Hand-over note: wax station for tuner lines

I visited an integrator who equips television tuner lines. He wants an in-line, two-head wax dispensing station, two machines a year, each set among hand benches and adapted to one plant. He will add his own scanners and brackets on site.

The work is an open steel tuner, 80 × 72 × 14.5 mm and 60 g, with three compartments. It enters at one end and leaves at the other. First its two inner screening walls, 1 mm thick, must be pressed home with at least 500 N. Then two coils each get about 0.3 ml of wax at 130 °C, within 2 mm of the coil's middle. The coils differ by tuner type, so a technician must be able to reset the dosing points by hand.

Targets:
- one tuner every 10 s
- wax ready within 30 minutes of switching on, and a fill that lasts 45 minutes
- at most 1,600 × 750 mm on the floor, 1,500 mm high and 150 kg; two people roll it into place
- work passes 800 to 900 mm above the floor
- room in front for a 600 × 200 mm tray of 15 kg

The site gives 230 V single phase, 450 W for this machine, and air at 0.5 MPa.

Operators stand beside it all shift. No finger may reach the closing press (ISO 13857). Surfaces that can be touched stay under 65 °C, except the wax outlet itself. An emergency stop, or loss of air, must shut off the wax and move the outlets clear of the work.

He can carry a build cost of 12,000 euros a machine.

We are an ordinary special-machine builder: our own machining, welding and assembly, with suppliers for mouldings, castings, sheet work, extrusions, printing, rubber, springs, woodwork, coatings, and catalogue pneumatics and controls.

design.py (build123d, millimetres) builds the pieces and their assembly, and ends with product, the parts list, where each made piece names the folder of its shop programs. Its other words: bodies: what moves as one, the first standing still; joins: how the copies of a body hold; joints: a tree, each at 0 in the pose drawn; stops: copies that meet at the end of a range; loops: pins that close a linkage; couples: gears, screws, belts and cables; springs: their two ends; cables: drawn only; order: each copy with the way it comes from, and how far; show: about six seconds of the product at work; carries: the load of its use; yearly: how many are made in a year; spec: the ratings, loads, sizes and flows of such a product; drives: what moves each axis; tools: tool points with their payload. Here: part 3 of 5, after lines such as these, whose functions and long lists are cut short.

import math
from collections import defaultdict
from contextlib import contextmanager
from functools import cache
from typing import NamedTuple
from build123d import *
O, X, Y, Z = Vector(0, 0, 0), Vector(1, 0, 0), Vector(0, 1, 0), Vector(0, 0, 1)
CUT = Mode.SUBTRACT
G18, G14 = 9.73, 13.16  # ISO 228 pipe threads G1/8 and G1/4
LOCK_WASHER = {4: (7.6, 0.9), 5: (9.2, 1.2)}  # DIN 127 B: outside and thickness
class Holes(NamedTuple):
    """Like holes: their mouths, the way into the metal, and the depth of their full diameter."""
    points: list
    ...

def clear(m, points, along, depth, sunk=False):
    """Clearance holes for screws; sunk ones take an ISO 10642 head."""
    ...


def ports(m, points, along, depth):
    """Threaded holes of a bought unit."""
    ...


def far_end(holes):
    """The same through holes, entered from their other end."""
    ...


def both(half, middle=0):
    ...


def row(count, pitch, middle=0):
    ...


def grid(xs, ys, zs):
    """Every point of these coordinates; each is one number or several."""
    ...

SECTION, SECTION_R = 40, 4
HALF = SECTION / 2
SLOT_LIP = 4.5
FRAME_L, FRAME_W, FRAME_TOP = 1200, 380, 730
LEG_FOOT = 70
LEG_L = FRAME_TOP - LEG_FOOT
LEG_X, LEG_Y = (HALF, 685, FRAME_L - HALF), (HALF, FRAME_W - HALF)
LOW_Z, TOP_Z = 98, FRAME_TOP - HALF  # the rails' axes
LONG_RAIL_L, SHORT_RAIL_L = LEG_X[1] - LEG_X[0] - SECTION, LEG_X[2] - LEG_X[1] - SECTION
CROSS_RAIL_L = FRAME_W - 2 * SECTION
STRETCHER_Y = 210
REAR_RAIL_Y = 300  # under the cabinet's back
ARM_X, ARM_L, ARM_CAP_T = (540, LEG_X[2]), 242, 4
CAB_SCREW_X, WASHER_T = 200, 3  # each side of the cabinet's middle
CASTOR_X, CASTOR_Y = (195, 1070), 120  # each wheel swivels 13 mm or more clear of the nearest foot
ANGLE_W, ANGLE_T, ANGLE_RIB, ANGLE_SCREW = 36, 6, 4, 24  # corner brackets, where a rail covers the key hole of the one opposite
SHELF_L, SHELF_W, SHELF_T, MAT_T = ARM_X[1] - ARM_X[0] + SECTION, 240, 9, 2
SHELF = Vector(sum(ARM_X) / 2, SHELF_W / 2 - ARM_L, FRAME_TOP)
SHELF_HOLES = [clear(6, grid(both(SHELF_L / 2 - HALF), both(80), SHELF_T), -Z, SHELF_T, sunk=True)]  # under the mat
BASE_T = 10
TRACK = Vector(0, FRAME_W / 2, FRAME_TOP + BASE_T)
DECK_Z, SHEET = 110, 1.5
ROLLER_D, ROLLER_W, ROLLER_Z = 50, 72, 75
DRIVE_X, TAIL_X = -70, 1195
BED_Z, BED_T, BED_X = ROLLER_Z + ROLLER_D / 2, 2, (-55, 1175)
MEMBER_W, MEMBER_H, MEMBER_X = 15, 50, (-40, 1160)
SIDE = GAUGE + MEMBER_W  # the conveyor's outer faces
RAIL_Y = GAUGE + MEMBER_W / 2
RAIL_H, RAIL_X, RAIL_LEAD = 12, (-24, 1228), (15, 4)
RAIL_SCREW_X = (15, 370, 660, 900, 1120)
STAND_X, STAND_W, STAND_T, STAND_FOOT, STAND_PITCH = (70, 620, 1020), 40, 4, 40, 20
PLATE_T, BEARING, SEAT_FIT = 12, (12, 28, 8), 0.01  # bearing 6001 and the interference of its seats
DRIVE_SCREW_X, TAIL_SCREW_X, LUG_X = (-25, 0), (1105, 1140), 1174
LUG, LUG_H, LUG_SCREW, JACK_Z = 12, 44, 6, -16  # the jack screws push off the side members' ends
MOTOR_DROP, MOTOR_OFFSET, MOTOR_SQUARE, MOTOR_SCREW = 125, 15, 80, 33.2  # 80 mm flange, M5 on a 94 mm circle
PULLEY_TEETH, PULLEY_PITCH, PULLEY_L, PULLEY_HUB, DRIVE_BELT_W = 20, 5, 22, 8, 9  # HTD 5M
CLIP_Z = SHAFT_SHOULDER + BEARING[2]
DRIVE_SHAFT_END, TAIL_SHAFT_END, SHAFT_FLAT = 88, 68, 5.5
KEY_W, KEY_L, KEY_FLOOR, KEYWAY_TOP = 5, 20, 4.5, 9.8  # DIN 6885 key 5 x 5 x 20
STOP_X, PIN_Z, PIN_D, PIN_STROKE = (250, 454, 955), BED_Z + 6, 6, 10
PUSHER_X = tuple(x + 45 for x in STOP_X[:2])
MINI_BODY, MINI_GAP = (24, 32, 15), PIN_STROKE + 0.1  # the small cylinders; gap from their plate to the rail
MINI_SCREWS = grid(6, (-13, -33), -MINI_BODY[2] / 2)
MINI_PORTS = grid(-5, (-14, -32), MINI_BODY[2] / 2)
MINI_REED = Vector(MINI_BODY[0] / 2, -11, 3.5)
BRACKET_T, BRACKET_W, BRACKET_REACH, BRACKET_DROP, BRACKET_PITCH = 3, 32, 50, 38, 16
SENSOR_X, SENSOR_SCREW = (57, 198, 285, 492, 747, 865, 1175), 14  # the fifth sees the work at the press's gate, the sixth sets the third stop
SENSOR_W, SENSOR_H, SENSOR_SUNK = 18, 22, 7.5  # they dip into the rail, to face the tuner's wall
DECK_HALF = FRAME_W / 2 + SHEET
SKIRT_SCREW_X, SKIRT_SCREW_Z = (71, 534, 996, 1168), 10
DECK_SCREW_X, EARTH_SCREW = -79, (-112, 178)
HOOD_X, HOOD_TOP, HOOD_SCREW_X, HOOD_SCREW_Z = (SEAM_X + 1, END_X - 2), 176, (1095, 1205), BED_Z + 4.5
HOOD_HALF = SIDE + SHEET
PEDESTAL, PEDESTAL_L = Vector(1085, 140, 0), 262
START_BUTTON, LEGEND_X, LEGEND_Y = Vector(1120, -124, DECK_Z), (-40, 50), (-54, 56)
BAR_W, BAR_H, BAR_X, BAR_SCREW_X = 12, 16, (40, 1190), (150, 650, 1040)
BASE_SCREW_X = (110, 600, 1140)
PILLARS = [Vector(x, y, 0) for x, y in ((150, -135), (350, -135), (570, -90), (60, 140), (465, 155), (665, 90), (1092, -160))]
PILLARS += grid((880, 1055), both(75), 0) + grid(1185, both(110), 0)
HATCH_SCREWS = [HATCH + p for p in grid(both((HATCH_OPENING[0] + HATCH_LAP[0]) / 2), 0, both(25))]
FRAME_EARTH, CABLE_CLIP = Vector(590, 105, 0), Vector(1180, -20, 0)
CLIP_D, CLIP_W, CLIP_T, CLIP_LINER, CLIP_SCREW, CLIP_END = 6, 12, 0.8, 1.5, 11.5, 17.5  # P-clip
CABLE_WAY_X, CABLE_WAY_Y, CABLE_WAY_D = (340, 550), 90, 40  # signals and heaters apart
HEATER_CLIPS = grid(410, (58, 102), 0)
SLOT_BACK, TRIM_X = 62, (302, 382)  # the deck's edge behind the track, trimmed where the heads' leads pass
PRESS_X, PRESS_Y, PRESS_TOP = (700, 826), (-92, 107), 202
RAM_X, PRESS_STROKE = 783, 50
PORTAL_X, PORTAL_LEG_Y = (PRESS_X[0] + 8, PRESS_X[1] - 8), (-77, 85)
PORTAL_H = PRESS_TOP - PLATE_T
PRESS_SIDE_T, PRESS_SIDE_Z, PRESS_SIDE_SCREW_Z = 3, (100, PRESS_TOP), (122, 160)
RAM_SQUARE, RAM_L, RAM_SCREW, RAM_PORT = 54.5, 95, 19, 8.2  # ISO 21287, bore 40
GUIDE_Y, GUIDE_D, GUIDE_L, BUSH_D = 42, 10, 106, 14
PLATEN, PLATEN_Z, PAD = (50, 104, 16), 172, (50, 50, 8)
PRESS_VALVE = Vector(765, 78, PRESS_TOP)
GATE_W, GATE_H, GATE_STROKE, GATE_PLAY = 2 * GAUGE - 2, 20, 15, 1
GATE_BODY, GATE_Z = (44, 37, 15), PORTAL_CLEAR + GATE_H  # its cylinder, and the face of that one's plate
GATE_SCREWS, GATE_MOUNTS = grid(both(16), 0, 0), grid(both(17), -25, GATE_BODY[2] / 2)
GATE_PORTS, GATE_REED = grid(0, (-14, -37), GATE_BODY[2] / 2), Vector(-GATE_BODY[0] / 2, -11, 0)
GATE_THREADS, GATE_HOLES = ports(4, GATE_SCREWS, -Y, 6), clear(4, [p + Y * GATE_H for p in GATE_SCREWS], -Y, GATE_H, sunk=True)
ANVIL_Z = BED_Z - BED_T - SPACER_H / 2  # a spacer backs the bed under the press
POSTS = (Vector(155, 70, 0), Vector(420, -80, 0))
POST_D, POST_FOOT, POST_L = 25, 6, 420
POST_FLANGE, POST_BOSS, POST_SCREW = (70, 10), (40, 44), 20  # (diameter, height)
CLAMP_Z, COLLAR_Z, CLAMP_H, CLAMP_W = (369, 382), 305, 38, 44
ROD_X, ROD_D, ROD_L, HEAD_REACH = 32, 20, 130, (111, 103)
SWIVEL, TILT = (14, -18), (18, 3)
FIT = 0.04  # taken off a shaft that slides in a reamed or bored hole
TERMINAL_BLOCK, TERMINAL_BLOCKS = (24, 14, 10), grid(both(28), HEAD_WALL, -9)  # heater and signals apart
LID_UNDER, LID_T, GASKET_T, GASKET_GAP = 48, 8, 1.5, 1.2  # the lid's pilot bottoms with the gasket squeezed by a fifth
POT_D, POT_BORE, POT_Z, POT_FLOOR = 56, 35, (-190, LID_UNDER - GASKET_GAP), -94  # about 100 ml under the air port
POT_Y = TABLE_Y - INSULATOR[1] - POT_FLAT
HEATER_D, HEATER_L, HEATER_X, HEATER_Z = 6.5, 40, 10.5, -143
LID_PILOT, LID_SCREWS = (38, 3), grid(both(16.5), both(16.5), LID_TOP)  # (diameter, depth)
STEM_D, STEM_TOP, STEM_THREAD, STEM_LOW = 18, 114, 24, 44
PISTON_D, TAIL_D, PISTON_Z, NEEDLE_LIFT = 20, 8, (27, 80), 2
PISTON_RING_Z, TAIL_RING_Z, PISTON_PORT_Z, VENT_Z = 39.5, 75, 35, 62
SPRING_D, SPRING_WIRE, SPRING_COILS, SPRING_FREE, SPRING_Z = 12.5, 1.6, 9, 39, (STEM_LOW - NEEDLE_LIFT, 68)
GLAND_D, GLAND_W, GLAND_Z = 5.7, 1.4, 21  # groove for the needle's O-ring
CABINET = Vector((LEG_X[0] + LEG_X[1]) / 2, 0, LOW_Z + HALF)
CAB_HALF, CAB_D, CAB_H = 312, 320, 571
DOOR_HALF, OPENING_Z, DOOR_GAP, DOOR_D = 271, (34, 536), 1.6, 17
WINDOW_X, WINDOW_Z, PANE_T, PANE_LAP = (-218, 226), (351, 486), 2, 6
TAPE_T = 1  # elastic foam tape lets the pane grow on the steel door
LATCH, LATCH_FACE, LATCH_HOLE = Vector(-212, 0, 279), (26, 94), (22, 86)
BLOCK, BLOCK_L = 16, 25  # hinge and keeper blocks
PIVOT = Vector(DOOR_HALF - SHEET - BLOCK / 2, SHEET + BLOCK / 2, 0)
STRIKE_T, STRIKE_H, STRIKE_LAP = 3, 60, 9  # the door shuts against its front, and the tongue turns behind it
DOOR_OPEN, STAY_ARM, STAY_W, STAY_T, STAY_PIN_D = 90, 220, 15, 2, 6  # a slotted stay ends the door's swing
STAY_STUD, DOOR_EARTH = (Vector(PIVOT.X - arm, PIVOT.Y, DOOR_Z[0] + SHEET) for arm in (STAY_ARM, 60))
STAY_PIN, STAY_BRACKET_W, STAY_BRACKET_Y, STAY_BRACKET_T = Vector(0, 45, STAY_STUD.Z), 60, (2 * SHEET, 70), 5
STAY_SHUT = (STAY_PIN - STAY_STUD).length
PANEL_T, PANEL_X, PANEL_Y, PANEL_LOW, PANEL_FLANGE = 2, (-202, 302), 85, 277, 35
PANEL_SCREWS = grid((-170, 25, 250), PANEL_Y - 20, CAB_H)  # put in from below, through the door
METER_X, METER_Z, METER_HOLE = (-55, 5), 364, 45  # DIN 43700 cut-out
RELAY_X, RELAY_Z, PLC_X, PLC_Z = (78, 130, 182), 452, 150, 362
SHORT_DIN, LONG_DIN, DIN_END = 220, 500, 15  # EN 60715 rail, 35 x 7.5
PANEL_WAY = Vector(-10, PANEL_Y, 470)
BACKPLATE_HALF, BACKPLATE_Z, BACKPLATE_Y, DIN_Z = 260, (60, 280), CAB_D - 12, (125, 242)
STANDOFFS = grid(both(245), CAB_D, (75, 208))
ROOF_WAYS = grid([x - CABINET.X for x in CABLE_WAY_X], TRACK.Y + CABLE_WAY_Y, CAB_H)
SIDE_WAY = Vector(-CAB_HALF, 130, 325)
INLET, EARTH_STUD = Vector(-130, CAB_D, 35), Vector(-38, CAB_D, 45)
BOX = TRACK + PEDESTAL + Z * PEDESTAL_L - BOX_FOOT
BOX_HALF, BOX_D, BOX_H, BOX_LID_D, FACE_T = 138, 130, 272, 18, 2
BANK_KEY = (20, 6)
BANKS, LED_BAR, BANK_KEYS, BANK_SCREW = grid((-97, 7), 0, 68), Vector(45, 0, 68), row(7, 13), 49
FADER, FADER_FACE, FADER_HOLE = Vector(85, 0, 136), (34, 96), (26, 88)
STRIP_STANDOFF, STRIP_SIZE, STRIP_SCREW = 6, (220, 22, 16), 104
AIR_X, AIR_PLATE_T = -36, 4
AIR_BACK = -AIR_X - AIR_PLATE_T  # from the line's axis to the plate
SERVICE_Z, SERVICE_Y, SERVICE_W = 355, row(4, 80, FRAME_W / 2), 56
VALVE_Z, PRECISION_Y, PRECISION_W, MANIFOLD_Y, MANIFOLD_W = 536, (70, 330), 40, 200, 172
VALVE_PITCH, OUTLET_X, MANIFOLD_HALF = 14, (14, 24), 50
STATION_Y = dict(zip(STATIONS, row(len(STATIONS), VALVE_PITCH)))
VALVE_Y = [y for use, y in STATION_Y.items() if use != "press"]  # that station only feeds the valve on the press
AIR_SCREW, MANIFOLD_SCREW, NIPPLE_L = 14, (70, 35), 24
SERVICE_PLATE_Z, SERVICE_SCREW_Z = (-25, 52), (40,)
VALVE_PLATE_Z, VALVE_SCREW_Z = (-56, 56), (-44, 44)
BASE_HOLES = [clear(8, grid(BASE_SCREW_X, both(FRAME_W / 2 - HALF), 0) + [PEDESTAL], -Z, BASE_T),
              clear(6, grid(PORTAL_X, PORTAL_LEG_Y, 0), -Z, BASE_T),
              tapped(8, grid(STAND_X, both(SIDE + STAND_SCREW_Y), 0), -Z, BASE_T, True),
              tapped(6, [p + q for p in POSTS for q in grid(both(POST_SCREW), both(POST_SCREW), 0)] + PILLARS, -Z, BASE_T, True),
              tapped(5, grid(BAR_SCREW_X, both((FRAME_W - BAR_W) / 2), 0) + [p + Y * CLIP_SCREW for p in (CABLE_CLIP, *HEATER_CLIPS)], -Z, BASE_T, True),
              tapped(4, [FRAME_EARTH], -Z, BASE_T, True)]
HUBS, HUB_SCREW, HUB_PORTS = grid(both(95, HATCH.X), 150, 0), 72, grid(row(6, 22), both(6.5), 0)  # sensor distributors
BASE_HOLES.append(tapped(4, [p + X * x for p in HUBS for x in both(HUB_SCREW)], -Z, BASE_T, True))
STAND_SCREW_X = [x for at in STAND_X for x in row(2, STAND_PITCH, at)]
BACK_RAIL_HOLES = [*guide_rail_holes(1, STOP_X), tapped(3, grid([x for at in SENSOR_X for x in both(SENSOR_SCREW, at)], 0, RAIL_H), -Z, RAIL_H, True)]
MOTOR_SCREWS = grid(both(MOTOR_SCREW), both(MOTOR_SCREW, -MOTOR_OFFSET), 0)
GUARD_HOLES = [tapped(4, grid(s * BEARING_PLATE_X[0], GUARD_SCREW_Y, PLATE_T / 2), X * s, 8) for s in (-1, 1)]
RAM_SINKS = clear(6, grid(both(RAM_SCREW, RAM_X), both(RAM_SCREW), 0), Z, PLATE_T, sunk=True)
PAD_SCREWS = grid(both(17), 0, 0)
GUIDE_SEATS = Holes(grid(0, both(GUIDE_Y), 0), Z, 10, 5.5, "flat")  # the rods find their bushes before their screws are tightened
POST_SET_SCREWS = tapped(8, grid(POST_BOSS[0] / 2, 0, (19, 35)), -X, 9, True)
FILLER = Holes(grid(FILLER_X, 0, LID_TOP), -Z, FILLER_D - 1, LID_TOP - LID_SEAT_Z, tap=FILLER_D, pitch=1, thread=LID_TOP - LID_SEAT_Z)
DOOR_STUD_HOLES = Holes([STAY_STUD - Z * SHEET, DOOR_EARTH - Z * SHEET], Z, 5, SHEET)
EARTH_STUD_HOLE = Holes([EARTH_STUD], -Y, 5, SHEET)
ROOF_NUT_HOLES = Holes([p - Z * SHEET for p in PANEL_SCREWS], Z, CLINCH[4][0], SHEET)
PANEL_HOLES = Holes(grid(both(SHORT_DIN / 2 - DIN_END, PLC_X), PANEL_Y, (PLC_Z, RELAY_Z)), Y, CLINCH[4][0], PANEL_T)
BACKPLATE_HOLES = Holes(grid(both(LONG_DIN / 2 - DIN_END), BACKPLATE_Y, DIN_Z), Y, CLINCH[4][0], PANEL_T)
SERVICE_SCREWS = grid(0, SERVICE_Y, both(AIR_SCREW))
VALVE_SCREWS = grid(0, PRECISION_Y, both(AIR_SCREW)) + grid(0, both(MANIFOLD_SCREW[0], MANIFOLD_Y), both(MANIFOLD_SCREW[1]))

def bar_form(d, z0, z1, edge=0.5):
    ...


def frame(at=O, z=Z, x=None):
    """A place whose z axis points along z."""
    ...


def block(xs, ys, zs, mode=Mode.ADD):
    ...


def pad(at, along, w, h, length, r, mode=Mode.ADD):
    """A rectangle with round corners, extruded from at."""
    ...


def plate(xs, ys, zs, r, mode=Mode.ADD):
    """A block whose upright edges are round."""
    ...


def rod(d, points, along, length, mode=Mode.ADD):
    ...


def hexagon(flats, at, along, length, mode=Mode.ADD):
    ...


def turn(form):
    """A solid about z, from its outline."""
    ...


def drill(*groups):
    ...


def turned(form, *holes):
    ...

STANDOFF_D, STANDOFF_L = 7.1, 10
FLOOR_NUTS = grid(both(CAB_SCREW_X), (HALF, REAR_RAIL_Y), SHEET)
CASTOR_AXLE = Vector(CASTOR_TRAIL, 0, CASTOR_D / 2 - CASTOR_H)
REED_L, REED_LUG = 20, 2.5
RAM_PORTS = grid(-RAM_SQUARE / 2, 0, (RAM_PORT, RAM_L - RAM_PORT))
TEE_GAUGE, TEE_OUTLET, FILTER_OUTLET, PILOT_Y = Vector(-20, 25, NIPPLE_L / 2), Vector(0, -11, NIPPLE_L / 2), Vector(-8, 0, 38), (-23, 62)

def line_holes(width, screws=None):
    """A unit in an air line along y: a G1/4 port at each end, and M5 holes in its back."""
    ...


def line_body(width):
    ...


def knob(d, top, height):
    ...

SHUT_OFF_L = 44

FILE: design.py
def make_shut_off_valve():
    with BuildPart() as valve:
        rod(G14, O, -Z, 7)
        hexagon(19, O, Z, 8)
        turn([(24, 8), (26, 9), (26, 27), (24, 28), (16, 28), (16, SHUT_OFF_L)])
        drill(Holes([Z * -7], Z, 8, SHUT_OFF_L), Holes([Z * SHUT_OFF_L], -Z, 10, 14))
    return valve.part


POT_AIR, VENT_VALVE_H = Vector(16, 0, 30), 30
POT_AIR_PORT = ports(5, [POT_AIR], -Z, 4)


def make_precision_regulator():
    with BuildPart() as body:
        line_body(PRECISION_W)
        turn([(10, -56), (10, -44), (30, -44), (38, -36), (38, -22)])
        rod(26, X * -24, -X, 12)  # gauge
        rod(10, POT_AIR, -Z, 8)
        drill(POT_AIR_PORT)
    return body.part

def make_vent_valve():
    with BuildPart() as valve:
        rod(5, O, -Z, 3.5)
        hexagon(8, O, Z, 4)
        plate(both(7), both(7), (4, VENT_VALVE_H), 2)
        rod(4, Z * VENT_VALVE_H / 2, -X, 24)  # toggle
        drill(Holes([Z * VENT_VALVE_H], -Z, 4, 10), Holes([Z * -3.5], Z, 2, VENT_VALVE_H))
    return valve.part


def make_precision_knob():
    return knob(50, -44, 48)


SOLENOID_SCREW_Z = (-12, 38)
MANIFOLD_HOLES = [*line_holes(MANIFOLD_W, grid(AIR_BACK, both(MANIFOLD_SCREW[0]), both(MANIFOLD_SCREW[1]))), ports(3, grid(-12, VALVE_Y, SOLENOID_SCREW_Z), X, 7)]
PRESS_AIR = Vector(OUTLET_X[1], STATION_Y["press"], MANIFOLD_HALF)


def make_manifold():
    with BuildPart() as base:
        plate((-12, AIR_BACK), both(MANIFOLD_W / 2), both(MANIFOLD_HALF), 2)
        rod(20, Z * -MANIFOLD_HALF, -Z, 8)  # multi-pin plug
        drill(*MANIFOLD_HOLES, Holes([Y * -MANIFOLD_W / 2], Y, 8, MANIFOLD_W),
              Holes(grid(OUTLET_X, VALVE_Y[:-2], MANIFOLD_HALF), -Z, 4, 12), Holes(grid(0, PILOT_Y, -MANIFOLD_HALF), Z, 6, 12),
              Holes(grid(OUTLET_X[0], VALVE_Y[-2:], MANIFOLD_HALF) + [PRESS_AIR], -Z, 6, 12))  # the needles' 3/2 valves have one outlet each
    return base.part


def make_solenoid_valve():
    with BuildPart() as valve:
        plate((-42, -12), both(VALVE_PITCH / 2 - 0.5), (-20, 48), 1.5)
        plate((-48, -12), both(VALVE_PITCH / 2 - 1), (-62, -20), 2)  # coil
        rod(5, Vector(-42, 0, 4), -X, 2)  # manual override
        drill(clear(3, grid(-42, 0, SOLENOID_SCREW_Z), X, 30))
    return valve.part


def make_press_valve():
    with BuildPart() as valve:
        plate((-30, 25), both(9), (0, 24), 1.5)
        plate((25, 58), both(10), (0, 36), 2)  # coil
        drill(clear(3, grid(both(10), 0, 0), Z, 24), Holes([Vector(-22, 0, 24)], -Z, 6, 8), Holes([Vector(-22, -9, RAM_PORT)], Y, 6, 8), Holes([O], Z, 6, 8))
    return valve.part


# ================================================================ Bought units: electrics. Panel units face +z.
def make_part_sensor():
    with BuildPart() as sensor:
        plate(both(SENSOR_SCREW + 5), both(6), (0, 3), 2)
        plate(both(SENSOR_W / 2), both(7), (-SENSOR_SUNK, SENSOR_H), 2)
        drill(clear(3, grid(both(SENSOR_SCREW), 0, 0), Z, 3), Holes(grid(0, -7, 5.5 - SENSOR_SUNK), Y, 10, 0.2))  # the sensing face
    return sensor.part


def make_cartridge_heater():
    return turned(bar_form(HEATER_D - FIT, 0, HEATER_L))


def make_thermocouple():
    with BuildPart() as probe:
        rod(6, O, -Z, 10)
        hexagon(8, O, Z, 4)
    return probe.part


def make_thermal_cut_out():
    with BuildPart() as switch:
        rod(4, O, -Z, 6)
        hexagon(17, O, Z, 3)
        rod(16, Z * 3, Z, 10)
    return switch.part


def make_terminal_block():
    w, h, t = TERMINAL_BLOCK
    with BuildPart() as strip:
        plate(both(w / 2), both(h / 2), (0, t), 1)
        drill(clear(3, [O], Z, t), Holes(grid(both(7.5), both(3.5), t), -Z, 4, 3))  # two of its poles
    return strip.part


STRIP_WAYS = row(24, 8)


def make_terminal_strip():
    w, h, t = STRIP_SIZE
    with BuildPart() as strip:
        plate(both(w / 2), both(h / 2), (0, 4), 1)
        plate(both(w / 2 - 12), both(h / 2), (0, t), 1)
        drill(clear(3, grid(both(STRIP_SCREW), 0, 0), Z, 4), Holes(grid(STRIP_WAYS, both(5), t), -Z, 5, 3))
    return strip.part


HUB_H = 18


def make_sensor_distributor():
    with BuildPart() as hub:
        plate(both(HUB_SCREW + 6), both(13), (0, 5), 4)
        plate(both(HUB_SCREW - 6), both(13), (0, HUB_H - 4), 3)
        rod(10, HUB_PORTS, Z, HUB_H)  # M8 sockets
        drill(clear(4, grid(both(HUB_SCREW), 0, 0), Z, 5))
    return hub.part


def din_rail(length):
    half = [(13.5, 0), (13.5, 6.5), (17.5, 6.5), (17.5, 7.5), (12.5, 7.5), (12.5, 1)]
    with BuildPart() as rail:
        with BuildSketch(Plane.YZ):
            Polygon(*half, *[(-y, z) for y, z in reversed(half)], align=None)
        extrude(amount=length / 2, both=True)
        drill(clear(4, grid(both(length / 2 - DIN_END), 0, 0), Z, 1))
    return rail.part


def make_long_din_rail():
    return din_rail(LONG_DIN)


def make_short_din_rail():
    return din_rail(SHORT_DIN)


# Units on the rails: width, height, depth at the terminals, depth in all, terminals in a row
DIN_UNITS = {"Breaker": (36, 82, 50, 76, 2), "Fuse holder": (18, 78, 46, 66, 1), "Contactor": (45, 76, 62, 88, 4),
             "Power supply": (60, 90, 80, 100, 5), "Speed controller": (50, 80, 34, 104, 5), "Solid state relay": (30, 90, 78, 100, 2),
             "Terminal row": (420, 46, 40, 46, 42), "Programmable controller": (200, 90, 50, 68, 22), "Relay socket": (30, 76, 26, 28, 3)}
WIRE_Z = 20  # where wires enter them


def din_terminals(name):
    width, *_, count = DIN_UNITS[name]
    return row(count, width / count)


def din_unit(name):
    w, h, shoulder, depth, _ = DIN_UNITS[name]
    with BuildPart() as unit:
        plate(both(w / 2), both(h / 2), (4, shoulder), 1)
        plate(both(w / 2), both(h / 2 - 14), (shoulder, depth), 1)
        block(both(w), both(14), (0, 6.5), CUT)  # the foot's clip takes the rail's lips
        block(both(w), both(17.5), (6.5, 7.5), CUT)
        with BuildSketch(Plane.XY.offset(shoulder)):
            with Locations(*[(x, y) for x in din_terminals(name) for y in both(h / 2 - 7)]):
                Rectangle(6, 7)
        extrude(amount=-4, mode=CUT)
    return unit.part


def make_breaker():
    return din_unit("Breaker")


def make_fuse_holder():
    return din_unit("Fuse holder")


def make_contactor():
    return din_unit("Contactor")


def make_power_supply():
    return din_unit("Power supply")


def make_speed_controller():
    return din_unit("Speed controller")


def make_solid_state_relay():
    return din_unit("Solid state relay")


def make_terminal_row():
    return din_unit("Terminal row")


PLC_VENTS, PLC_VENT = 14, (5, 54, 1.5)


def make_programmable_controller():
    width, _, _, depth, _ = DIN_UNITS["Programmable controller"]
    case = din_unit("Programmable controller")
    with BuildPart() as controller:
        add(case)
        with BuildSketch(Plane.XY.offset(depth)):
            with GridLocations(width / (PLC_VENTS + 1), 0, PLC_VENTS, 1):
                Rectangle(*PLC_VENT[:2])
        extrude(amount=-PLC_VENT[2], mode=CUT)
    return controller.part


def make_relay_socket():
    return din_unit("Relay socket")


def make_relay():
    with BuildPart() as relay:
        plate(both(11), both(18), (28, 64), 2)
    return relay.part


METER_DEPTH = 84


def ratchet(mode):
    """The clamp's two pawls, and the notches in the case that they drop into."""
    for y in both(22.2):
        block(both(8), both(0.5, y), (-PANEL_T - 8, -PANEL_T - 6), mode)


def make_temperature_controller():
    with BuildPart() as case:
        plate(both(29), both(29), (0, 11), 2)
        block(both(22.2), both(22.2), (-METER_DEPTH, 0))
        block(both(21), both(21), (9, 11), CUT)
        ratchet(CUT)
    return case.part


def make_controller_display():
    with BuildPart() as display:
        block(both(21), both(21), (9, 10.5))
        rod(5, grid(row(4, 10), -14, 10), Z, 1.5)
    return display.part


def panel_clamp(w, h, t):
    """The frame that is pushed on behind the panel."""
    with BuildPart() as clamp:
        plate(both(w / 2 + 3), both(h / 2 + 3), (-t - 8, -t), 1)
        block(both(w / 2), both(h / 2), (-t - 8, -t), CUT)
    return clamp.part


def make_controller_clamp():
    collar = panel_clamp(44.4, 44.4, PANEL_T)
    with BuildPart() as clamp:
        add(collar)
        ratchet(Mode.ADD)
    return clamp.part


def make_speed_fader():
    with BuildPart() as fader:
        pad(O, Z, *FADER_FACE, 3, 2)
        pad(O, -Z, FADER_HOLE[0] - 0.6, FADER_HOLE[1] - 0.6, 24, 1)
        block(both(1.5), both(36), (1, 3), CUT)
        pad(Y * -22, Z, 14, 10, 12, 2)
    return fader.part


def make_fader_clamp():
    return panel_clamp(FADER_HOLE[0] - 0.6, FADER_HOLE[1] - 0.6, FACE_T)


LATCH_GRIP = SHEET + BLOCK + STRIKE_T + 0.5


def make_latch_housing():
    with BuildPart() as housing:
        pad(O, Z, *LATCH_FACE, 2.5, 2)
        pad(O, -Z, LATCH_HOLE[0] - 0.6, LATCH_HOLE[1] - 0.6, LATCH_GRIP, 1)
        rod(8.1, Z * 3, -Z, 25, CUT)
    return housing.part


def make_latch_clamp():
    return panel_clamp(LATCH_HOLE[0] - 0.6, LATCH_HOLE[1] - 0.6, SHEET)


CAM_Z = -LATCH_GRIP - 0.05


def make_latch_handle():
    with BuildPart() as handle:
        pad(Z * 2.55, Z, 16, 70, 4, 3)
        rod(8, Z * CAM_Z, Z, 3 - CAM_Z)
        block(both(2.5), both(2.5), (CAM_Z - 3, CAM_Z))
    return handle.part


def make_latch_tongue():
    with BuildPart() as tongue:
        plate((-75, 9), both(9), (CAM_Z - 3, CAM_Z), 4)
        block(both(2.5), both(2.5), (CAM_Z - 3, CAM_Z), CUT)
    return tongue.part


BUTTON_BACK, LAMP_BACK = 48, 30
BUTTON_BODY = [(20, -BUTTON_BACK), (20, -16), (22, -16), (22, 0), (29, 0), (29, 9), (27, 11)]


def make_button_body():
    return turned(BUTTON_BODY)


def make_run_button():
    return make_button_body()


def make_run_button_cap():
    return turned([(23, 11), (23, 17), (20, 19)])


def make_start_button():
    return make_button_body()


def mushroom(d):
    with BuildPart() as cap:
        turn([(20, 11), (20, 20), (d, 22), (d, 22 + 0.3 * d)])
        fillet(cap.edges().sort_by(Axis.Z)[-1], 6)
    return cap.part


def make_start_button_cap():
    return mushroom(30)


def make_emergency_stop():
    return make_button_body()


def make_emergency_stop_cap():
    return mushroom(40)


def make_key_switch():
    with BuildPart() as switch:
        turn([*BUTTON_BODY, (18, 11), (18, 16)])
        block(both(1), both(4), (16, 24))
        rod(22, Vector(-1, 0, 33), X, 2)
        rod(5, Vector(-1, 0, 38), X, 2, CUT)
    return switch.part


def lamp():
    with BuildPart() as part:
        turn([(14, -LAMP_BACK), (14, -12), (16, -12), (16, 0)])
        pad(O, Z, 24, 20, 10, 3)
    return part.part


def make_red_lamp():
    return lamp()


def make_orange_lamp():
    return lamp()


def make_green_lamp():
    return lamp()


BANK_BACK = 24
BANK_HOLES = [ports(3, grid(0, both(BANK_SCREW), -FACE_T), -Z, 6)]


def make_switch_bank():
    with BuildPart() as bank:
        plate(both(13), both(BANK_SCREW + 4), (-BANK_BACK, -FACE_T), 1)
        for y in BANK_KEYS:
            block(both(BANK_KEY[0] / 2), both(BANK_KEY[1] / 2, y), (-FACE_T, 2))
        drill(*BANK_HOLES)
    return bank.part


def make_lamp_bar():
    with BuildPart() as bar:
        plate(both(6), both(BANK_SCREW + 4), (-BANK_BACK, -FACE_T), 1)
        rod(5, grid(0, BANK_KEYS, -FACE_T), Z, 6)
        drill(*BANK_HOLES)
    return bar.part


def make_mains_inlet():
    return turned([(20, -24), (20, -14), (22, -14), (22, 0), (30, 0), (30, 3), (24, 3), (24, 16)], Holes([Z * 16], -Z, 18, 12))


# ================================================================ Places and order of assembly
places, bodies, joins, order = defaultdict(list), defaultdict(list, frame=[]), [], []
joints, loops, drives, stops, springs, tools = [], [], [], [], [], []
benches = [order]


def numbers(vector):
    return [round(v, 5) for v in Vector(vector)]


class Site:
    """A frame of coordinates on one body, in which copies are placed in the order that they are fitted."""

    def __init__(self, at=Location(), body="frame"):
        self.at, self.body = at, body

    def point(self, p):
        return (self.at * Location(Vector(p))).position

    def way(self, v):
        return self.point(v) - self.point(O)

    def site(self, p=O, z=Z, x=None, body=None):
        return Site(self.at * frame(p, z, x), body or self.body)

    def add(self, piece, points=O, z=Z, x=None):
        names = []
        for p in points if isinstance(points, list) else [points]:
            places[piece].append(self.at * frame(p, z, x))
            names.append(f"{piece}-{len(places[piece])}")
        bodies[self.body] += names
        return names

    def step(self, names, way, travel=60):
        """way: where they come from, or a list of moves from their place outward."""
        how = {"path": [numbers(self.way(v)) for v in way]} if isinstance(way, list) else {"from": numbers(self.way(way)), "travel": travel}
        benches[-1].append({"put": names, **how})
        return names

    def put(self, piece, points=O, way=Z, travel=60, z=Z, x=None):
        return self.step(self.add(piece, points, z, x), way, travel)

    def fit(self, piece, points, way, travel=70, x=None):
        """Screws, nuts and fittings, which come in along their own axis."""
        return self.put(piece, points, way, travel, way, x)

    @contextmanager
    def group(self, name, way, travel=100):
        """What is put within is built aside, and then brought in as one."""
        benches.append([])
        yield self
        steps = benches.pop()
        benches[-1].append({"group": name, "steps": steps})
        self.step(["@" + name], way, travel)

    def joint(self, name, kind, on, axis, at=O, **more):
        joints.append({"name": name, "type": kind, "on": on.body, "moves": self.body, "at": numbers(self.point(at)), "axis": numbers(self.way(axis)), **more})


def join(names, others, how):
    joins.extend([a, b, how] for a in names for b in others)


def lock(screws, seat):
    """Thread locker."""
    join(screws, seat, "glue")


def air_drive(joint, by, newtons, speed):
    """Rated at 0.5 MPa; the peak is at 0.7."""
    drives.append({"joint": joint, "by": by, "rated": newtons, "peak": round(1.4 * newtons), "speed": speed, "brake": False})


def heading(degrees):
    return X.rotate(Axis.Z, degrees)


floor = Site()
track, cabinet, box = floor.site(TRACK), floor.site(CABINET), floor.site(BOX)
service, valves = floor.site((AIR_X, 0, SERVICE_Z)), floor.site((AIR_X, 0, VALVE_Z))
manifold, tee = valves.site(Y * MANIFOLD_Y), service.site(Y * (SERVICE_Y[-1] - SERVICE_W / 2 - NIPPLE_L), Y)
motor = track.site((DRIVE_X, -SIDE, ROLLER_Z - MOTOR_DROP), -Y)
ram = track.site((RAM_X, 0, PRESS_TOP))
stop_sites = [track.site((x, SIDE + MINI_GAP, PIN_Z), x=-X) for x in STOP_X]
pusher_sites = [track.site((x, -SIDE - MINI_GAP, PIN_Z)) for x in PUSHER_X]
gate_sites = [track.site((x + (PLATE_T + GATE_BODY[2]) / 2, 0, GATE_Z), X, -Y) for x in PORTAL_X]
GATE_TUBES = {"gate 1": X, "gate 2": -X}  # they leave to the front and to the back
clamps = [track.site(POSTS[k] + Z * CLAMP_Z[k], x=heading(SWIVEL[k]), body=f"clamp {k + 1}") for k in (0, 1)]
heads = [Site(clamps[k].at * frame((ROD_X, side * HEAD_REACH[k], 0), x=X * -side) * Rot(0, -TILT[k], 0), f"head {k + 1}") for k, side in enumerate((-1, 1))]
pots = [head.site(Y * POT_Y, body=f"pot {k + 1}") for k, head in enumerate(heads)]
RAIL_LENGTH = {"Long rail": LONG_RAIL_L, "Short rail": SHORT_RAIL_L, "Cross rail": CROSS_RAIL_L}


def frame_rail(piece, start, along, nuts=(), face=Z, bracket=None):
    """A rail with its slot nuts, and a screw in each end whose head slides into the slot of its neighbour.
    bracket: the face on which a corner bracket holds the first end instead."""
    start, length = Vector(start) + along * HALF, RAIL_LENGTH[piece]
    floor.put(piece, start, z=along)
    for at in nuts:
        floor.put("Slot nut M8", start + along * (at - start.dot(along)) + face * (HALF - SLOT_LIP), along, length, face, along)
    if bracket is None:
        floor.fit("Button screw M8x20", start - along * SLOT_LIP, -along)
    else:
        floor.put("Slot nut M8", start + along * ANGLE_SCREW + bracket * (HALF - SLOT_LIP), -along, SECTION, bracket, along)
    floor.fit("Button screw M8x20", start + along * (length + SLOT_LIP), along)


def bracketed_rail(name, piece, start, along, side, nuts=()):
    """Goes in once the rail opposite is tight, since it covers that one's key hole. side: where its bracket lies."""
    corner = floor.site(Vector(start) + (along + side) * HALF, side, along)
    floor.put("Slot nut M8", corner.point((-SLOT_LIP, 0, ANGLE_SCREW)), Z, LEG_L, along, Z)
    with floor.group(name, -side):
        frame_rail(piece, start, along, nuts, -side, side)
    corner.put("Corner bracket")
    corner.fit("Button screw M8x16", (ANGLE_SCREW, 0, ANGLE_T), Z)
    corner.fit("Button screw M8x16", (ANGLE_T, 0, ANGLE_SCREW), X)


def build_lower_frame():
    with floor.group("rear rail", Z):
        frame_rail("Long rail", (LEG_X[0], REAR_RAIL_Y, LOW_Z), X)
    for name, x in (("left", LEG_X[0]), ("middle", LEG_X[1])):
        with floor.group(f"{name} lower rail", -Y, FRAME_W):
            frame_rail("Cross rail", (x, HALF, LOW_Z), Y)
    with floor.group("stretcher", -Y, FRAME_W):
        frame_rail("Short rail", (LEG_X[1], STRETCHER_Y, LOW_Z), X)
    with floor.group("right lower rail", -Y, FRAME_W):
        frame_rail("Cross rail", (LEG_X[2], HALF, LOW_Z), Y, [CASTOR_Y], -Z)
    floor.put("Leg", grid(LEG_X, LEG_Y, LEG_FOOT))
    for side, y in zip(("front", "back"), LEG_Y):
        with floor.group(f"{side} rail", -Z):
            frame_rail("Long rail", (LEG_X[0], y, LOW_Z), X, CASTOR_X[:1], -Z)
    bracketed_rail("castor rail", "Short rail", (LEG_X[1], LEG_Y[1], LOW_Z), X, Z, CASTOR_X[1:])  # at the back, to the right of the cabinet
    for k, at in enumerate(grid(LEG_X[::2], LEG_Y, 0), 1):
        with floor.group(f"foot {k}", -Z, 30):
            floor.put("Levelling foot", at)
            floor.put("Foot nut", at + Z * LEG_FOOT, Z, 40, -Z)
    castors = [(CASTOR_X[0], LEG_Y[0], 270), (CASTOR_X[0], LEG_Y[1], 270), (LEG_X[2], CASTOR_Y, 130), (CASTOR_X[1], LEG_Y[1], 180)]
    for k, (x, y, trail) in enumerate(castors, 1):
        stem = floor.site((x, y, LOW_Z - HALF), x=heading(trail))
        fork, wheel = stem.site(body=f"castor fork {k}"), stem.site(body=f"castor wheel {k}")
        stem.step(stem.add("Castor stem") + fork.add("Castor fork") + wheel.add("Castor wheel"), -Z, 30)
        fork.joint(f"swivel {k}", "hinge", stem, Z, Z * -10)
        wheel.joint(f"castor {k}", "hinge", fork, Y, CASTOR_AXLE)


def panel_unit(site, pieces, at, way, behind, nut="Button nut"):
    """A round control goes in from the front, and its nut on from behind."""
    site.step([name for piece in pieces for name in site.add(piece, at, way)], way)
    site.fit(nut, at - way * behind, -way, 55)


def clinch(site, m, holes, sheet):
    """Nuts pressed into the far side of a sheet."""
    join(site.fit(f"Clinch nut M{m}", far_end(holes).points, holes.along), sheet, "press")


def cable_clip(site):
    site.step(site.add("Cable clip") + site.add("Cable clip liner"), Z)
    site.fit("Button screw M5x10", (CLIP_SCREW, 0, 2 * CLIP_T + 0.2), Z)


def secured(site, piece, m, points, way, travel=70):
    """A screw or nut on a spring lock washer."""
    site.fit(f"Lock washer M{m}", points, way, travel)
    site.fit(piece, [p + way * LOCK_WASHER[m][1] for p in points], way, travel)


def earth_stud(site, hole, sheet, travel=70):
    """Pressed in flush from outside, on a patch that is masked from the paint; it takes one conductor."""
    join(site.put("Earth stud", hole.points, -hole.along, z=hole.along), sheet, "press")
    secured(site, "Lock nut", 5, far_end(hole).points, hole.along, travel)


def clip_on(rail, piece, points):
    for at in points:
        join(cabinet.put(piece, at, X, LONG_DIN, -Y), rail, "clamp")


POWER_ROW = {"Breaker": (-220,), "Power supply": (-150,), "Contactor": (-75,), "Speed controller": (0,), "Fuse holder": (60, 85), "Solid state relay": (140, 200)}


def build_door(blocks, bracket):
    door = cabinet.site(body="door")
    latch = door.site(LATCH, -Y, body="latch")
    cabinet.put("Door washer", PIVOT + Z * OPENING_Z[0], [Z * 5, Y * -30])
    stay = door.site(STAY_STUD + Z, x=STAY_PIN - STAY_STUD, body="stay")
    with door.group("door", -Y, CAB_D):
        leaf = door.put("Door")
        join(door.put("Door stud", DOOR_STUD_HOLES.points, -Z), leaf, "press")  # self-clinching: the sheet flows into a groove under the head
        door.put("Stay washer", STAY_STUD)
        link = stay.put("Door stay")
        door.put("Lock nut", STAY_STUD + Z * (STAY_T + 1.3))
        secured(door, "Lock nut", 5, [DOOR_EARTH], Z)
        housing = door.add("Latch housing", LATCH, -Y)
        handle = latch.add("Latch handle")
        door.step(housing + handle, -Y)
        door.put("Latch clamp", LATCH, Y, z=-Y)
    door.step(latch.add("Latch tongue"), [Y * 10, Vector(100, 0, sum(WINDOW_Z) / 2 - LATCH.Z), Y * -80])
    pin = cabinet.put("Shoulder screw", STAY_PIN, [Z * (sum(WINDOW_Z) / 2 - STAY_PIN.Z), Y * -80])
    lock(pin, bracket)
    tape = door.put("Pane tape", O, -Y)
    join(leaf + door.put("Door pane", Y * -TAPE_T, -Y), tape, "glue")
    for z, way, seat in zip(OPENING_Z, (-Z, Z), blocks):
        lock(cabinet.fit("Pivot screw", PIVOT + Z * z + way * 0.5, way), [seat])
    door.joint("door", "hinge", cabinet, Z, PIVOT + Z * CAB_H / 2, range=[0, DOOR_OPEN], after={"latch": 90}, holds_by="hand")
    latch.joint("latch", "hinge", door, Z, range=[0, 90], holds_by=housing + handle)
    stay.joint("stay", "hinge", door, Z)
    loops.append({"between": ["stay", "frame"], "type": "slot", "at": numbers(stay.point((STAY_SHUT, 0, STAY_T / 2))), "axis": numbers(Z), "along": numbers(stay.way(X))})
    stops.append({"joint": "door", "at": DOOR_OPEN, "between": link + pin})


def build_cabinet():
    front = cabinet.put("Cabinet front")
    clinch(cabinet, 4, ROOF_NUT_HOLES, front)
    keeper = Vector(-DOOR_HALF - 4 - BLOCK / 2, PIVOT.Y, LATCH.Z - BLOCK_L / 2)
    blocks = cabinet.put("Door block", [PIVOT + Z * (OPENING_Z[0] - BLOCK_L), PIVOT + Z * OPENING_Z[1], keeper], Y, CAB_D)
    strike = cabinet.put("Door strike", (0, SHEET + BLOCK, LATCH.Z), Y, CAB_D)
    bracket = cabinet.put("Stay bracket", O, Y, CAB_D)
    join(blocks + bracket, front, "weld")  # TIG fillets
    shell = cabinet.put("Cabinet shell", O, Y, CAB_D + 10)
    join(shell, front, "weld")  # TIG corner seams, ground flush
    join(strike, blocks[-1:] + shell, "weld")
    join(cabinet.put("Clinch nut M6", FLOOR_NUTS, [Z * 60, Y * -CAB_D]), front, "press")
    join(cabinet.put("Standoff", STANDOFFS, Y, z=-Y), shell, "press")
    cabinet.fit("Grommet", ROOF_WAYS, Z)
    cabinet.fit("Grommet", SIDE_WAY, -X)
    cabinet.fit("Mains inlet", INLET, Y)
    cabinet.put("Button nut", INLET - Y * SHEET, [Y * -40, Z * 60, Y * -CAB_D], z=-Y)
    earth_stud(cabinet, EARTH_STUD_HOLE, shell, CAB_D)
    with cabinet.group("backplate", -Y, CAB_D):
        clinch(cabinet, 4, BACKPLATE_HOLES, cabinet.put("Backplate"))
        low, high = cabinet.fit("Long DIN rail", grid(0, BACKPLATE_Y, DIN_Z), -Y)
        cabinet.fit("Button screw M4x6", [p - Y for p in BACKPLATE_HOLES.points], -Y)
        for piece, xs in POWER_ROW.items():
            clip_on([low], piece, grid(xs, BACKPLATE_Y, DIN_Z[0]))
        clip_on([high], "Terminal row", grid(0, BACKPLATE_Y, DIN_Z[1]))
    cabinet.fit("Button screw M4x8", [p - Y * (STANDOFF_L + PANEL_T) for p in STANDOFFS], -Y, CAB_D)
    with cabinet.group("instrument panel", [Z * -45, X * -50, Y * -200]):
        panel = cabinet.put("Instrument panel")
        clinch(cabinet, 4, PANEL_HOLES, panel)
        cabinet.fit("Panel grommet", PANEL_WAY, -Y)
        low, high = cabinet.fit("Short DIN rail", grid(PLC_X, PANEL_Y, (PLC_Z, RELAY_Z)), -Y)
        cabinet.fit("Button screw M4x6", [p - Y for p in PANEL_HOLES.points], -Y)
        clip_on([low], "Programmable controller", grid(PLC_X, PANEL_Y, PLC_Z))
        clip_on([high], "Relay socket", grid(RELAY_X, PANEL_Y, RELAY_Z))
        cabinet.fit("Relay", grid(RELAY_X, PANEL_Y, RELAY_Z), -Y)
        for at in grid(METER_X, PANEL_Y, METER_Z):
            case, display = cabinet.step(cabinet.add("Temperature controller", at, -Y) + cabinet.add("Controller display", at, -Y), -Y, 100)
            join([display], [case], "glue")  # bonded in as sold
            join(cabinet.put("Controller clamp", at, Y, 100, -Y), [case], "snap")
    cabinet.put("Button screw M4x8", [p - Z * (SHEET + PANEL_T) for p in PANEL_SCREWS], [Z * -55, Y * -PANEL_Y], z=-Z)
    build_door(blocks, bracket)


def build_upper_frame():
    under = [Vector(CABINET.X + p.X, p.Y, LOW_Z - HALF) for p in FLOOR_NUTS]
    floor.fit("Washer", under, -Z)
    floor.fit("Cap screw M6x50", [p - Z * WASHER_T for p in under], -Z, 60)
    for z in [SERVICE_Z + z for z in SERVICE_SCREW_Z] + [VALVE_Z + z for z in VALVE_SCREW_Z]:
        floor.put("Slot nut M6", grid(SLOT_LIP, LEG_Y, z), Z, 400, -X, Z)

    def shelf_arm(k, way):
        with floor.group(f"shelf arm {k + 1}", way, 200):
            arm = floor.put("Shelf arm", (ARM_X[k], 0, TOP_Z), z=-Y)
            floor.fit("Button screw M8x20", (ARM_X[k], SLOT_LIP, TOP_Z), Y)
            for p in reversed(SHELF_HOLES[0].points[:2]):
                floor.put("Slot nut M6", (ARM_X[k], SHELF.Y + p.Y, FRAME_TOP - SLOT_LIP), -Y, ARM_L, x=Y)
            join(floor.fit("Arm cap", (ARM_X[k], -ARM_L, TOP_Z), -Y), arm, "press")

    for side, y in zip(("front", "back"), LEG_Y):
        with floor.group(f"long {side} rail", Z):
            frame_rail("Long rail", (LEG_X[0], y, TOP_Z), X, BASE_SCREW_X[:2])
            if side == "front":
                shelf_arm(0, X)
        bracketed_rail(f"short {side} rail", "Short rail", (LEG_X[1], y, TOP_Z), X, -Z, BASE_SCREW_X[2:])
    with floor.group("left upper rail", Z):
        frame_rail("Cross rail", (LEG_X[0], HALF, TOP_Z), Y)
    shelf_arm(1, Z)
    bracketed_rail("right upper rail", "Cross rail", (LEG_X[2], HALF, TOP_Z), Y, -Z)
    track.put("Base plate")
    track.fit("Cap screw M8x20", BASE_HOLES[0].points[:-1], Z)
    track.put("Pedestal", PEDESTAL)
    track.fit("Cap screw M8x25", PEDESTAL - Z * BASE_T, -Z)
    track.put("Sensor distributor", HUBS)
    track.fit("Button screw M4x12", [p + Z * 5 for p in BASE_HOLES[-1].points], Z)
    secured(track, "Earth screw", 4, [FRAME_EARTH], Z)
    track.fit("Base grommet", grid(CABLE_WAY_X, CABLE_WAY_Y, 0), Z)
    for at in (CABLE_CLIP, *HEATER_CLIPS):
        cable_clip(track.site(at, x=Y))
    for k, at in enumerate(PILLARS, 1):
        with track.group(f"pillar {k}", Z):
            pillar = track.put("Deck pillar", at)
            lock(track.put("Pillar stud", at + Z * 11, -Z), pillar)
    track.put("Cover bar", grid(0, both((FRAME_W - BAR_W) / 2), 0))
    track.fit("Cap screw M5x25", grid(BAR_SCREW_X, both((FRAME_W - BAR_W) / 2), BAR_H), Z)


def air_line(site, units, last="Nipple"):
    """Units (y, width, pieces) screwed together by nipples, from the front to the back."""
    for k, (y, width, pieces) in enumerate(units):
        if k:
            site.fit(last if k == len(units) - 1 else "Nipple", Y * (y - width / 2 - NIPPLE_L), Y)
        site.step([name for piece in pieces for name in site.add(piece, Y * y)], Y)


def build_air():
    air_filter = ["Filter head", "Filter element", "Filter bowl"]
    with service.group("air service line", -X):
        kinds = (["Dump valve", "Dump valve coil"], air_filter, ["Regulator", "Regulator knob", "Regulator gauge"], air_filter)
        air_line(service, [(y, SERVICE_W, pieces) for y, pieces in zip(SERVICE_Y, kinds)], "Gauge tee")
        tee.fit("Line gauge", TEE_GAUGE, -X)
        service.fit("Shut off valve", Y * (SERVICE_Y[-1] + SERVICE_W / 2), Y)
        service.fit("Outlet elbow", Y * (SERVICE_Y[0] - SERVICE_W / 2), -Y, x=Z)
        service.put("Pressure switch", (0, SERVICE_Y[0], -22), -Z)
        floor.put("Service plate", Z * SERVICE_Z, X)
        floor.fit("Cap screw M5x12", [p + Z * SERVICE_Z for p in SERVICE_SCREWS], X)
    floor.fit("Cap screw M6x14", grid(-AIR_PLATE_T, LEG_Y, [SERVICE_Z + z for z in SERVICE_SCREW_Z]), -X)
    with valves.group("valve line", -X):
        front, back = ((y, PRECISION_W, ["Precision regulator", "Precision knob"]) for y in PRECISION_Y)
        air_line(valves, [front, (MANIFOLD_Y, MANIFOLD_W, ["Manifold"]), back])
        manifold.put("Solenoid valve", grid(0, VALVE_Y, 0), -X)
        manifold.fit("Cap screw M3x35", grid(-42, VALVE_Y, SOLENOID_SCREW_Z), -X)
        valves.fit("Brass elbow", Y * (PRECISION_Y[0] - PRECISION_W / 2), -Y, x=-Z)
        valves.fit("End plug", Y * (PRECISION_Y[1] + PRECISION_W / 2), Y)
        valves.fit("Vent valve", [POT_AIR + Y * y for y in PRECISION_Y], Z)
        floor.put("Valve plate", Z * VALVE_Z, X)
        floor.fit("Cap screw M5x12", [p + Z * VALVE_Z for p in VALVE_SCREWS], X)
    floor.fit("Cap screw M6x14", grid(-AIR_PLATE_T, LEG_Y, [VALVE_Z + z for z in VALVE_SCREW_Z]), -X)


def bearing_plate(piece, shaft, side, screw_x, along):
    """A plate with its bearing goes over one end of a roller's shaft, and a circlip holds it there."""
    out = Y * side
    fixed = track.site((shaft.point(O).X, side * SIDE, ROLLER_Z), out, along)
    turning = fixed.site(body=shaft.body)
    with fixed.group(f"{shaft.body} bearing {side:+}", Z):
        carrier = fixed.put(piece)
        outer, inner = fixed.add("Bearing outer ring", Z * (PLATE_T - BEARING[2])), turning.add("Bearing inner ring", Z * (PLATE_T - BEARING[2]))
        fixed.step(outer + inner, Z)
    join(outer, carrier, "press")
    join(inner, bodies[shaft.body][:1], "press")
    track.fit("Cap screw M6x25", grid(screw_x, side * (SIDE + PLATE_T), ROLLER_Z), out)
    turning.put("Circlip", Z * PLATE_T)


def build_conveyor():
    drive, tail = (track.site((x, 0, ROLLER_Z), -Y, body=body) for x, body in ((DRIVE_X, "drive roller"), (TAIL_X, "tail roller")))

    def side_member(side):
        track.put("Side member", Y * side * RAIL_Y, Y * side)
        track.put("Conveyor bracket", grid(STAND_X, side * SIDE, 0), Y * side, x=X * side)
        track.fit("Cap screw M6x30", grid(STAND_SCREW_X, side * (SIDE + STAND_T), ROLLER_Z), Y * side)
        track.fit("Cap screw M6x25", grid(row(2, STAND_PITCH, RAM_X), side * SIDE, ANVIL_Z), Y * side)

    track.put("Conveyor spacer", grid(STAND_X, 0, ROLLER_Z) + grid(RAM_X, 0, ANVIL_Z))
    side_member(1)
    track.put("Slider bed", Z * (BED_Z - BED_T))
    for shaft, piece in ((drive, "Drive shaft"), (tail, "Tail shaft")):
        with shaft.group(shaft.body, Z, 150):
            shaft.put(piece)
            shaft.put("Key", O, X)
            roller = shaft.put("Roller", O, -Z, 110)
            lock(shaft.fit("Set screw M5x12", X * (KEY_FLOOR + KEY_W + 12), X), roller)
    bearing_plate("Bearing plate", drive, 1, DRIVE_SCREW_X, -X)
    bearing_plate("Take up plate", tail, 1, TAIL_SCREW_X, X)
    track.put("Conveyor belt", (DRIVE_X, 0, ROLLER_Z), -Y, 130, -Y)
    side_member(-1)
    bearing_plate("Motor plate", drive, -1, DRIVE_SCREW_X, X)
    bearing_plate("Take up plate", tail, -1, TAIL_SCREW_X, X)
    for side, piece in ((-1, "Front guide rail"), (1, "Back guide rail")):
        lug = Vector(LUG_X, side * (SIDE - LUG / 2), ROLLER_Z)
        track.put("Take up lug", lug, -Z)
        track.fit("Cap screw M5x20", grid(LUG_X, side * (SIDE + PLATE_T), both(LUG_SCREW, ROLLER_Z)), Y * side)
        track.fit("Cap screw M6x25", (MEMBER_X[1] + 25, lug.Y, ROLLER_Z + JACK_Z), X)
        track.put(piece, (0, side * RAIL_Y, BED_Z))
    track.fit("Countersunk screw M5x25", grid(RAIL_SCREW_X, both(RAIL_Y), BED_Z + RAIL_H), Z)
    output = motor.site(body="motor shaft")
    gearmotor = motor.step(motor.add("Gearmotor") + output.add("Gearmotor shaft"), -Z)
    motor.fit("Cap screw M5x20", [p + Z * PLATE_T for p in MOTOR_SCREWS], Z)
    hub = CLIP_Z + 2
    with drive.group("toothed belt", Z):
        driven = drive.put("Roller pulley", Z * hub)
        track.put("Toothed belt", (DRIVE_X, -hub - (PULLEY_HUB + PULLEY_L) / 2, ROLLER_Z), -Y, z=-Y, x=-Z)
        driver = output.put("Motor pulley", Z * (hub - SIDE))
    lock(drive.fit("Set screw M4x6", (SHAFT_FLAT + 6, 0, hub + PULLEY_HUB / 2), X, 20), driven)
    lock(output.fit("Set screw M4x6", (4.5 + 6, 0, hub - SIDE + PULLEY_HUB / 2), X, 20), driver)
    guard = motor.site(Y * MOTOR_DROP)
    guard.put("Belt guard")
    for holes in GUARD_HOLES:
        guard.fit("Button screw M4x8", [p - holes.along * SHEET for p in holes.points], -holes.along)
    output.joint("belt", "hinge", track, Z)
    drive.joint("drive roller", "hinge", track, Z)
    tail.joint("tail roller", "hinge", track, Z)
    drives.append({"joint": "belt", "by": gearmotor, "rated": 3, "peak": 4.5, "speed": 233, "brake": False})


def reed_switches(site, points, way, along, piece="Reed switch"):
    site.fit(piece, points, way, x=along)
    site.fit("Button screw M3x6", [p + way * REED_LUG for p in points], way)

def build_stations():
    for kind, sites in (("stop", stop_sites), ("pusher", pusher_sites)):
        for k, site in enumerate(sites, 1):
            moving = site.site(body=f"{kind} {k}")
            with site.group(moving.body, -Y, 40):
                cylinder = site.step(site.add("Mini cylinder") + moving.add("Mini cylinder rod"), Z)
                reed_switches(site, [MINI_REED], X, -Y)
                moving.fit(f"{kind.capitalize()} pin", O, Y)
                site.fit("Throttle elbow", MINI_PORTS, Z, x=-X)
                site.put("Cylinder bracket", O, -Z)
                site.fit("Cap screw M3x8", [p - Z * BRACKET_T for p in MINI_SCREWS], -Z)
            site.fit("Cap screw M5x12", grid(row(2, BRACKET_PITCH), MINI_GAP - BRACKET_T, ROLLER_Z - PIN_Z), -Y)
            moving.joint(moving.body, "slide", site, Y, range=[0, PIN_STROKE])
            air_drive(moving.body, cylinder[:2], 39, 50)
    track.put("Part sensor", grid(SENSOR_X, RAIL_Y, BED_Z + RAIL_H))
    track.fit("Cap screw M3x8", [p + Vector(0, RAIL_Y, BED_Z + 3) for p in BACK_RAIL_HOLES[-1].points], Z)


def build_gate(site, name):
    gate = site.site(body=name)
    cylinder = site.step(site.add("Gate cylinder") + gate.add("Gate cylinder rod"), Z)
    site.fit("Cap screw M3x25", GATE_MOUNTS, Z)
    reed_switches(site, [GATE_REED], -X, -Y)
    site.fit("Throttle elbow", GATE_PORTS, Z, x=GATE_TUBES[name])
    gate.put("Press gate", O, Y)
    gate.fit("Countersunk screw M4x25", GATE_HOLES.points, Y)
    gate.joint(name, "slide", site, Y, range=[0, GATE_STROKE])
    air_drive(name, cylinder, 39, 75)


def build_press():
    platen = track.site((RAM_X, 0, PLATEN_Z), body="platen")
    with track.group("press", Z, 200):
        top = track.put("Press top", Z * PORTAL_H)
        join(track.put("Guide bush", grid(RAM_X, both(GUIDE_Y), PORTAL_H)), top, "press")
        cylinder = ram.add("Press cylinder") + ram.site(body="platen").add("Press cylinder rod")
        ram.step(cylinder + ram.add("Press reed switch", [Vector(-11, 0, 12), Vector(11, 0, 62)]), Z)
        track.fit("Countersunk screw M6x25", [p + Z * PORTAL_H for p in RAM_SINKS.points], -Z)
        platen.put("Ram nut", Z * PLATEN[2], -Z)
        platen.put("Platen", O, -Z)
        rods = platen.put("Guide rod", grid(0, both(GUIDE_Y), PLATEN[2]), Z, 120)
        for at, guide in zip(GUIDE_SEATS.points, rods):
            lock(platen.fit("Cap screw M5x20", at + Z * GUIDE_SEATS.depth, -Z), [guide])
        platen.put("Press pad", Z * -PAD[2], -Z)
        platen.fit("Countersunk screw M4x16", [p - Z * PAD[2] for p in PAD_SCREWS], -Z)
        for k, site in enumerate(gate_sites):
            with track.group(f"portal {k + 1}", -Z):
                track.put("Press portal", X * PORTAL_X[k])
                build_gate(site, f"gate {k + 1}")
        track.fit("Countersunk screw M6x25", grid(PORTAL_X, PORTAL_LEG_Y, PRESS_TOP), Z)
        ram.fit("Press elbow", RAM_PORTS, -X, x=Y)
        track.put("Press valve", PRESS_VALVE)
        track.fit("Cap screw M3x30", [PRESS_VALVE + p for p in grid(both(10), 0, 24)], Z)
        for side, y in ((-1, PRESS_Y[0] - PRESS_SIDE_T), (1, PRESS_Y[1])):
            track.put("Press side", Y * y, Y * side)
            track.fit("Button screw M4x10", grid(PORTAL_X, y + PRESS_SIDE_T * (side > 0), PRESS_SIDE_SCREW_Z), Y * side)
    track.fit("Cap screw M6x20", grid(PORTAL_X, PORTAL_LEG_Y, -BASE_T), -Z)
    platen.joint("press", "slide", track, -Z, range=[0, PRESS_STROKE])
    air_drive("press", cylinder, 620, 100)


def build_posts():
    for k, at in enumerate(POSTS, 1):
        with track.group(f"post {k}", Z):
            track.put("Post base", at)
            track.put("Post", at + Z * POST_FOOT)
            track.fit("Set screw M8x8", [at + Vector((POST_D - FIT) / 2 + 8, 0, p.Z) for p in POST_SET_SCREWS.points], X)
        track.fit("Cap screw M6x20", [at + p for p in grid(both(POST_SCREW), both(POST_SCREW), POST_FLANGE[1])], Z)


def build_covers():
    track.put("Entry hood", O, Z, 90)
    for side in (-1, 1):
        track.fit("Button screw M4x8", grid(HOOD_SCREW_X, side * HOOD_HALF, HOOD_SCREW_Z), Y * side, 40)
    with track.group("deck cover", Z, 560):
        cover = track.put("Deck cover")
        join(track.fit("Clinch nut M4", [p - Y * SHEET for p in HATCH_SCREWS], -Y), cover, "press")
        track.fit("Earth screw", (*EARTH_SCREW, DECK_Z), Z)
        secured(track, "Earth nut", 4, grid(*EARTH_SCREW, DECK_Z - SHEET), -Z)
        join(track.put("Edge trim", (0, SLOT_BACK, DECK_Z), -Y), cover, "glue")
    with track.group("end cover", Z, 300):
        track.put("End cover")
        track.put("Button plate", START_BUTTON)
        panel_unit(track, ["Start button", "Start button cap"], START_BUTTON + Z * SHEET, Z, 2 * SHEET)
    track.fit("Cap screw M4x10", grid(DECK_SCREW_X, both(SIDE + PLATE_T / 2), DECK_Z), Z)
    for side in (-1, 1):
        track.fit("Button screw M4x10", grid(SKIRT_SCREW_X, side * DECK_HALF, SKIRT_SCREW_Z), Y * side)
    track.put("Service hatch", O, Y)
    track.fit("Button screw M4x6", [p + Y * SHEET for p in HATCH_SCREWS], Y)
    board = floor.put("Shelf", SHELF, -Y, SHELF_W + 10)
    floor.fit("Countersunk screw M6x20", [SHELF + p for p in SHELF_HOLES[0].points], Z)
    join(floor.put("Shelf mat", SHELF + Z * SHELF_T, [Z * 3, Y * -SHELF_W]), board, "glue")


def build_needle_valve(k):
    pot = pots[k]
    needle = pot.site(body=f"needle {k + 1}")
    pot.put("Lid seal", Z * (POT_Z[1] + (GASKET_GAP - GASKET_T) / 2))
    with pot.group(f"lid {k + 1}", Z, 320):
        lid = pot.put("Pot lid")
        pot.put("Needle seal", Z * GLAND_Z, -Z)
        with needle.group(needle.body, Z, 310):
            piston = needle.put("Needle piston")
            needle.put("Piston seal", Z * PISTON_RING_Z)
            needle.put("Tail seal", Z * TAIL_RING_Z)
            lock(needle.put("Needle", O, -Z), piston)
        spring = pot.put("Needle spring", Z * SPRING_Z[0])
        pot.put("Needle cylinder")
        pot.put("Hose fitting", Z * STEM_TOP)
    pot.fit("Button screw M4x16", LID_SCREWS, Z)
    pot.fit("Filler plug", FILLER.points, Z)
    springs.append({"copy": spring[0], "from": [pot.body, numbers(pot.point(Z * SPRING_Z[1]))], "to": [needle.body, numbers(pot.point(Z * SPRING_Z[0]))]})
    needle.joint(needle.body, "slide", pot, Z, Z * PISTON_RING_Z, range=[0, NEEDLE_LIFT])
    air_drive(needle.body, lid + piston, 105, 100)  # after seal friction; the spring takes 74 N of it
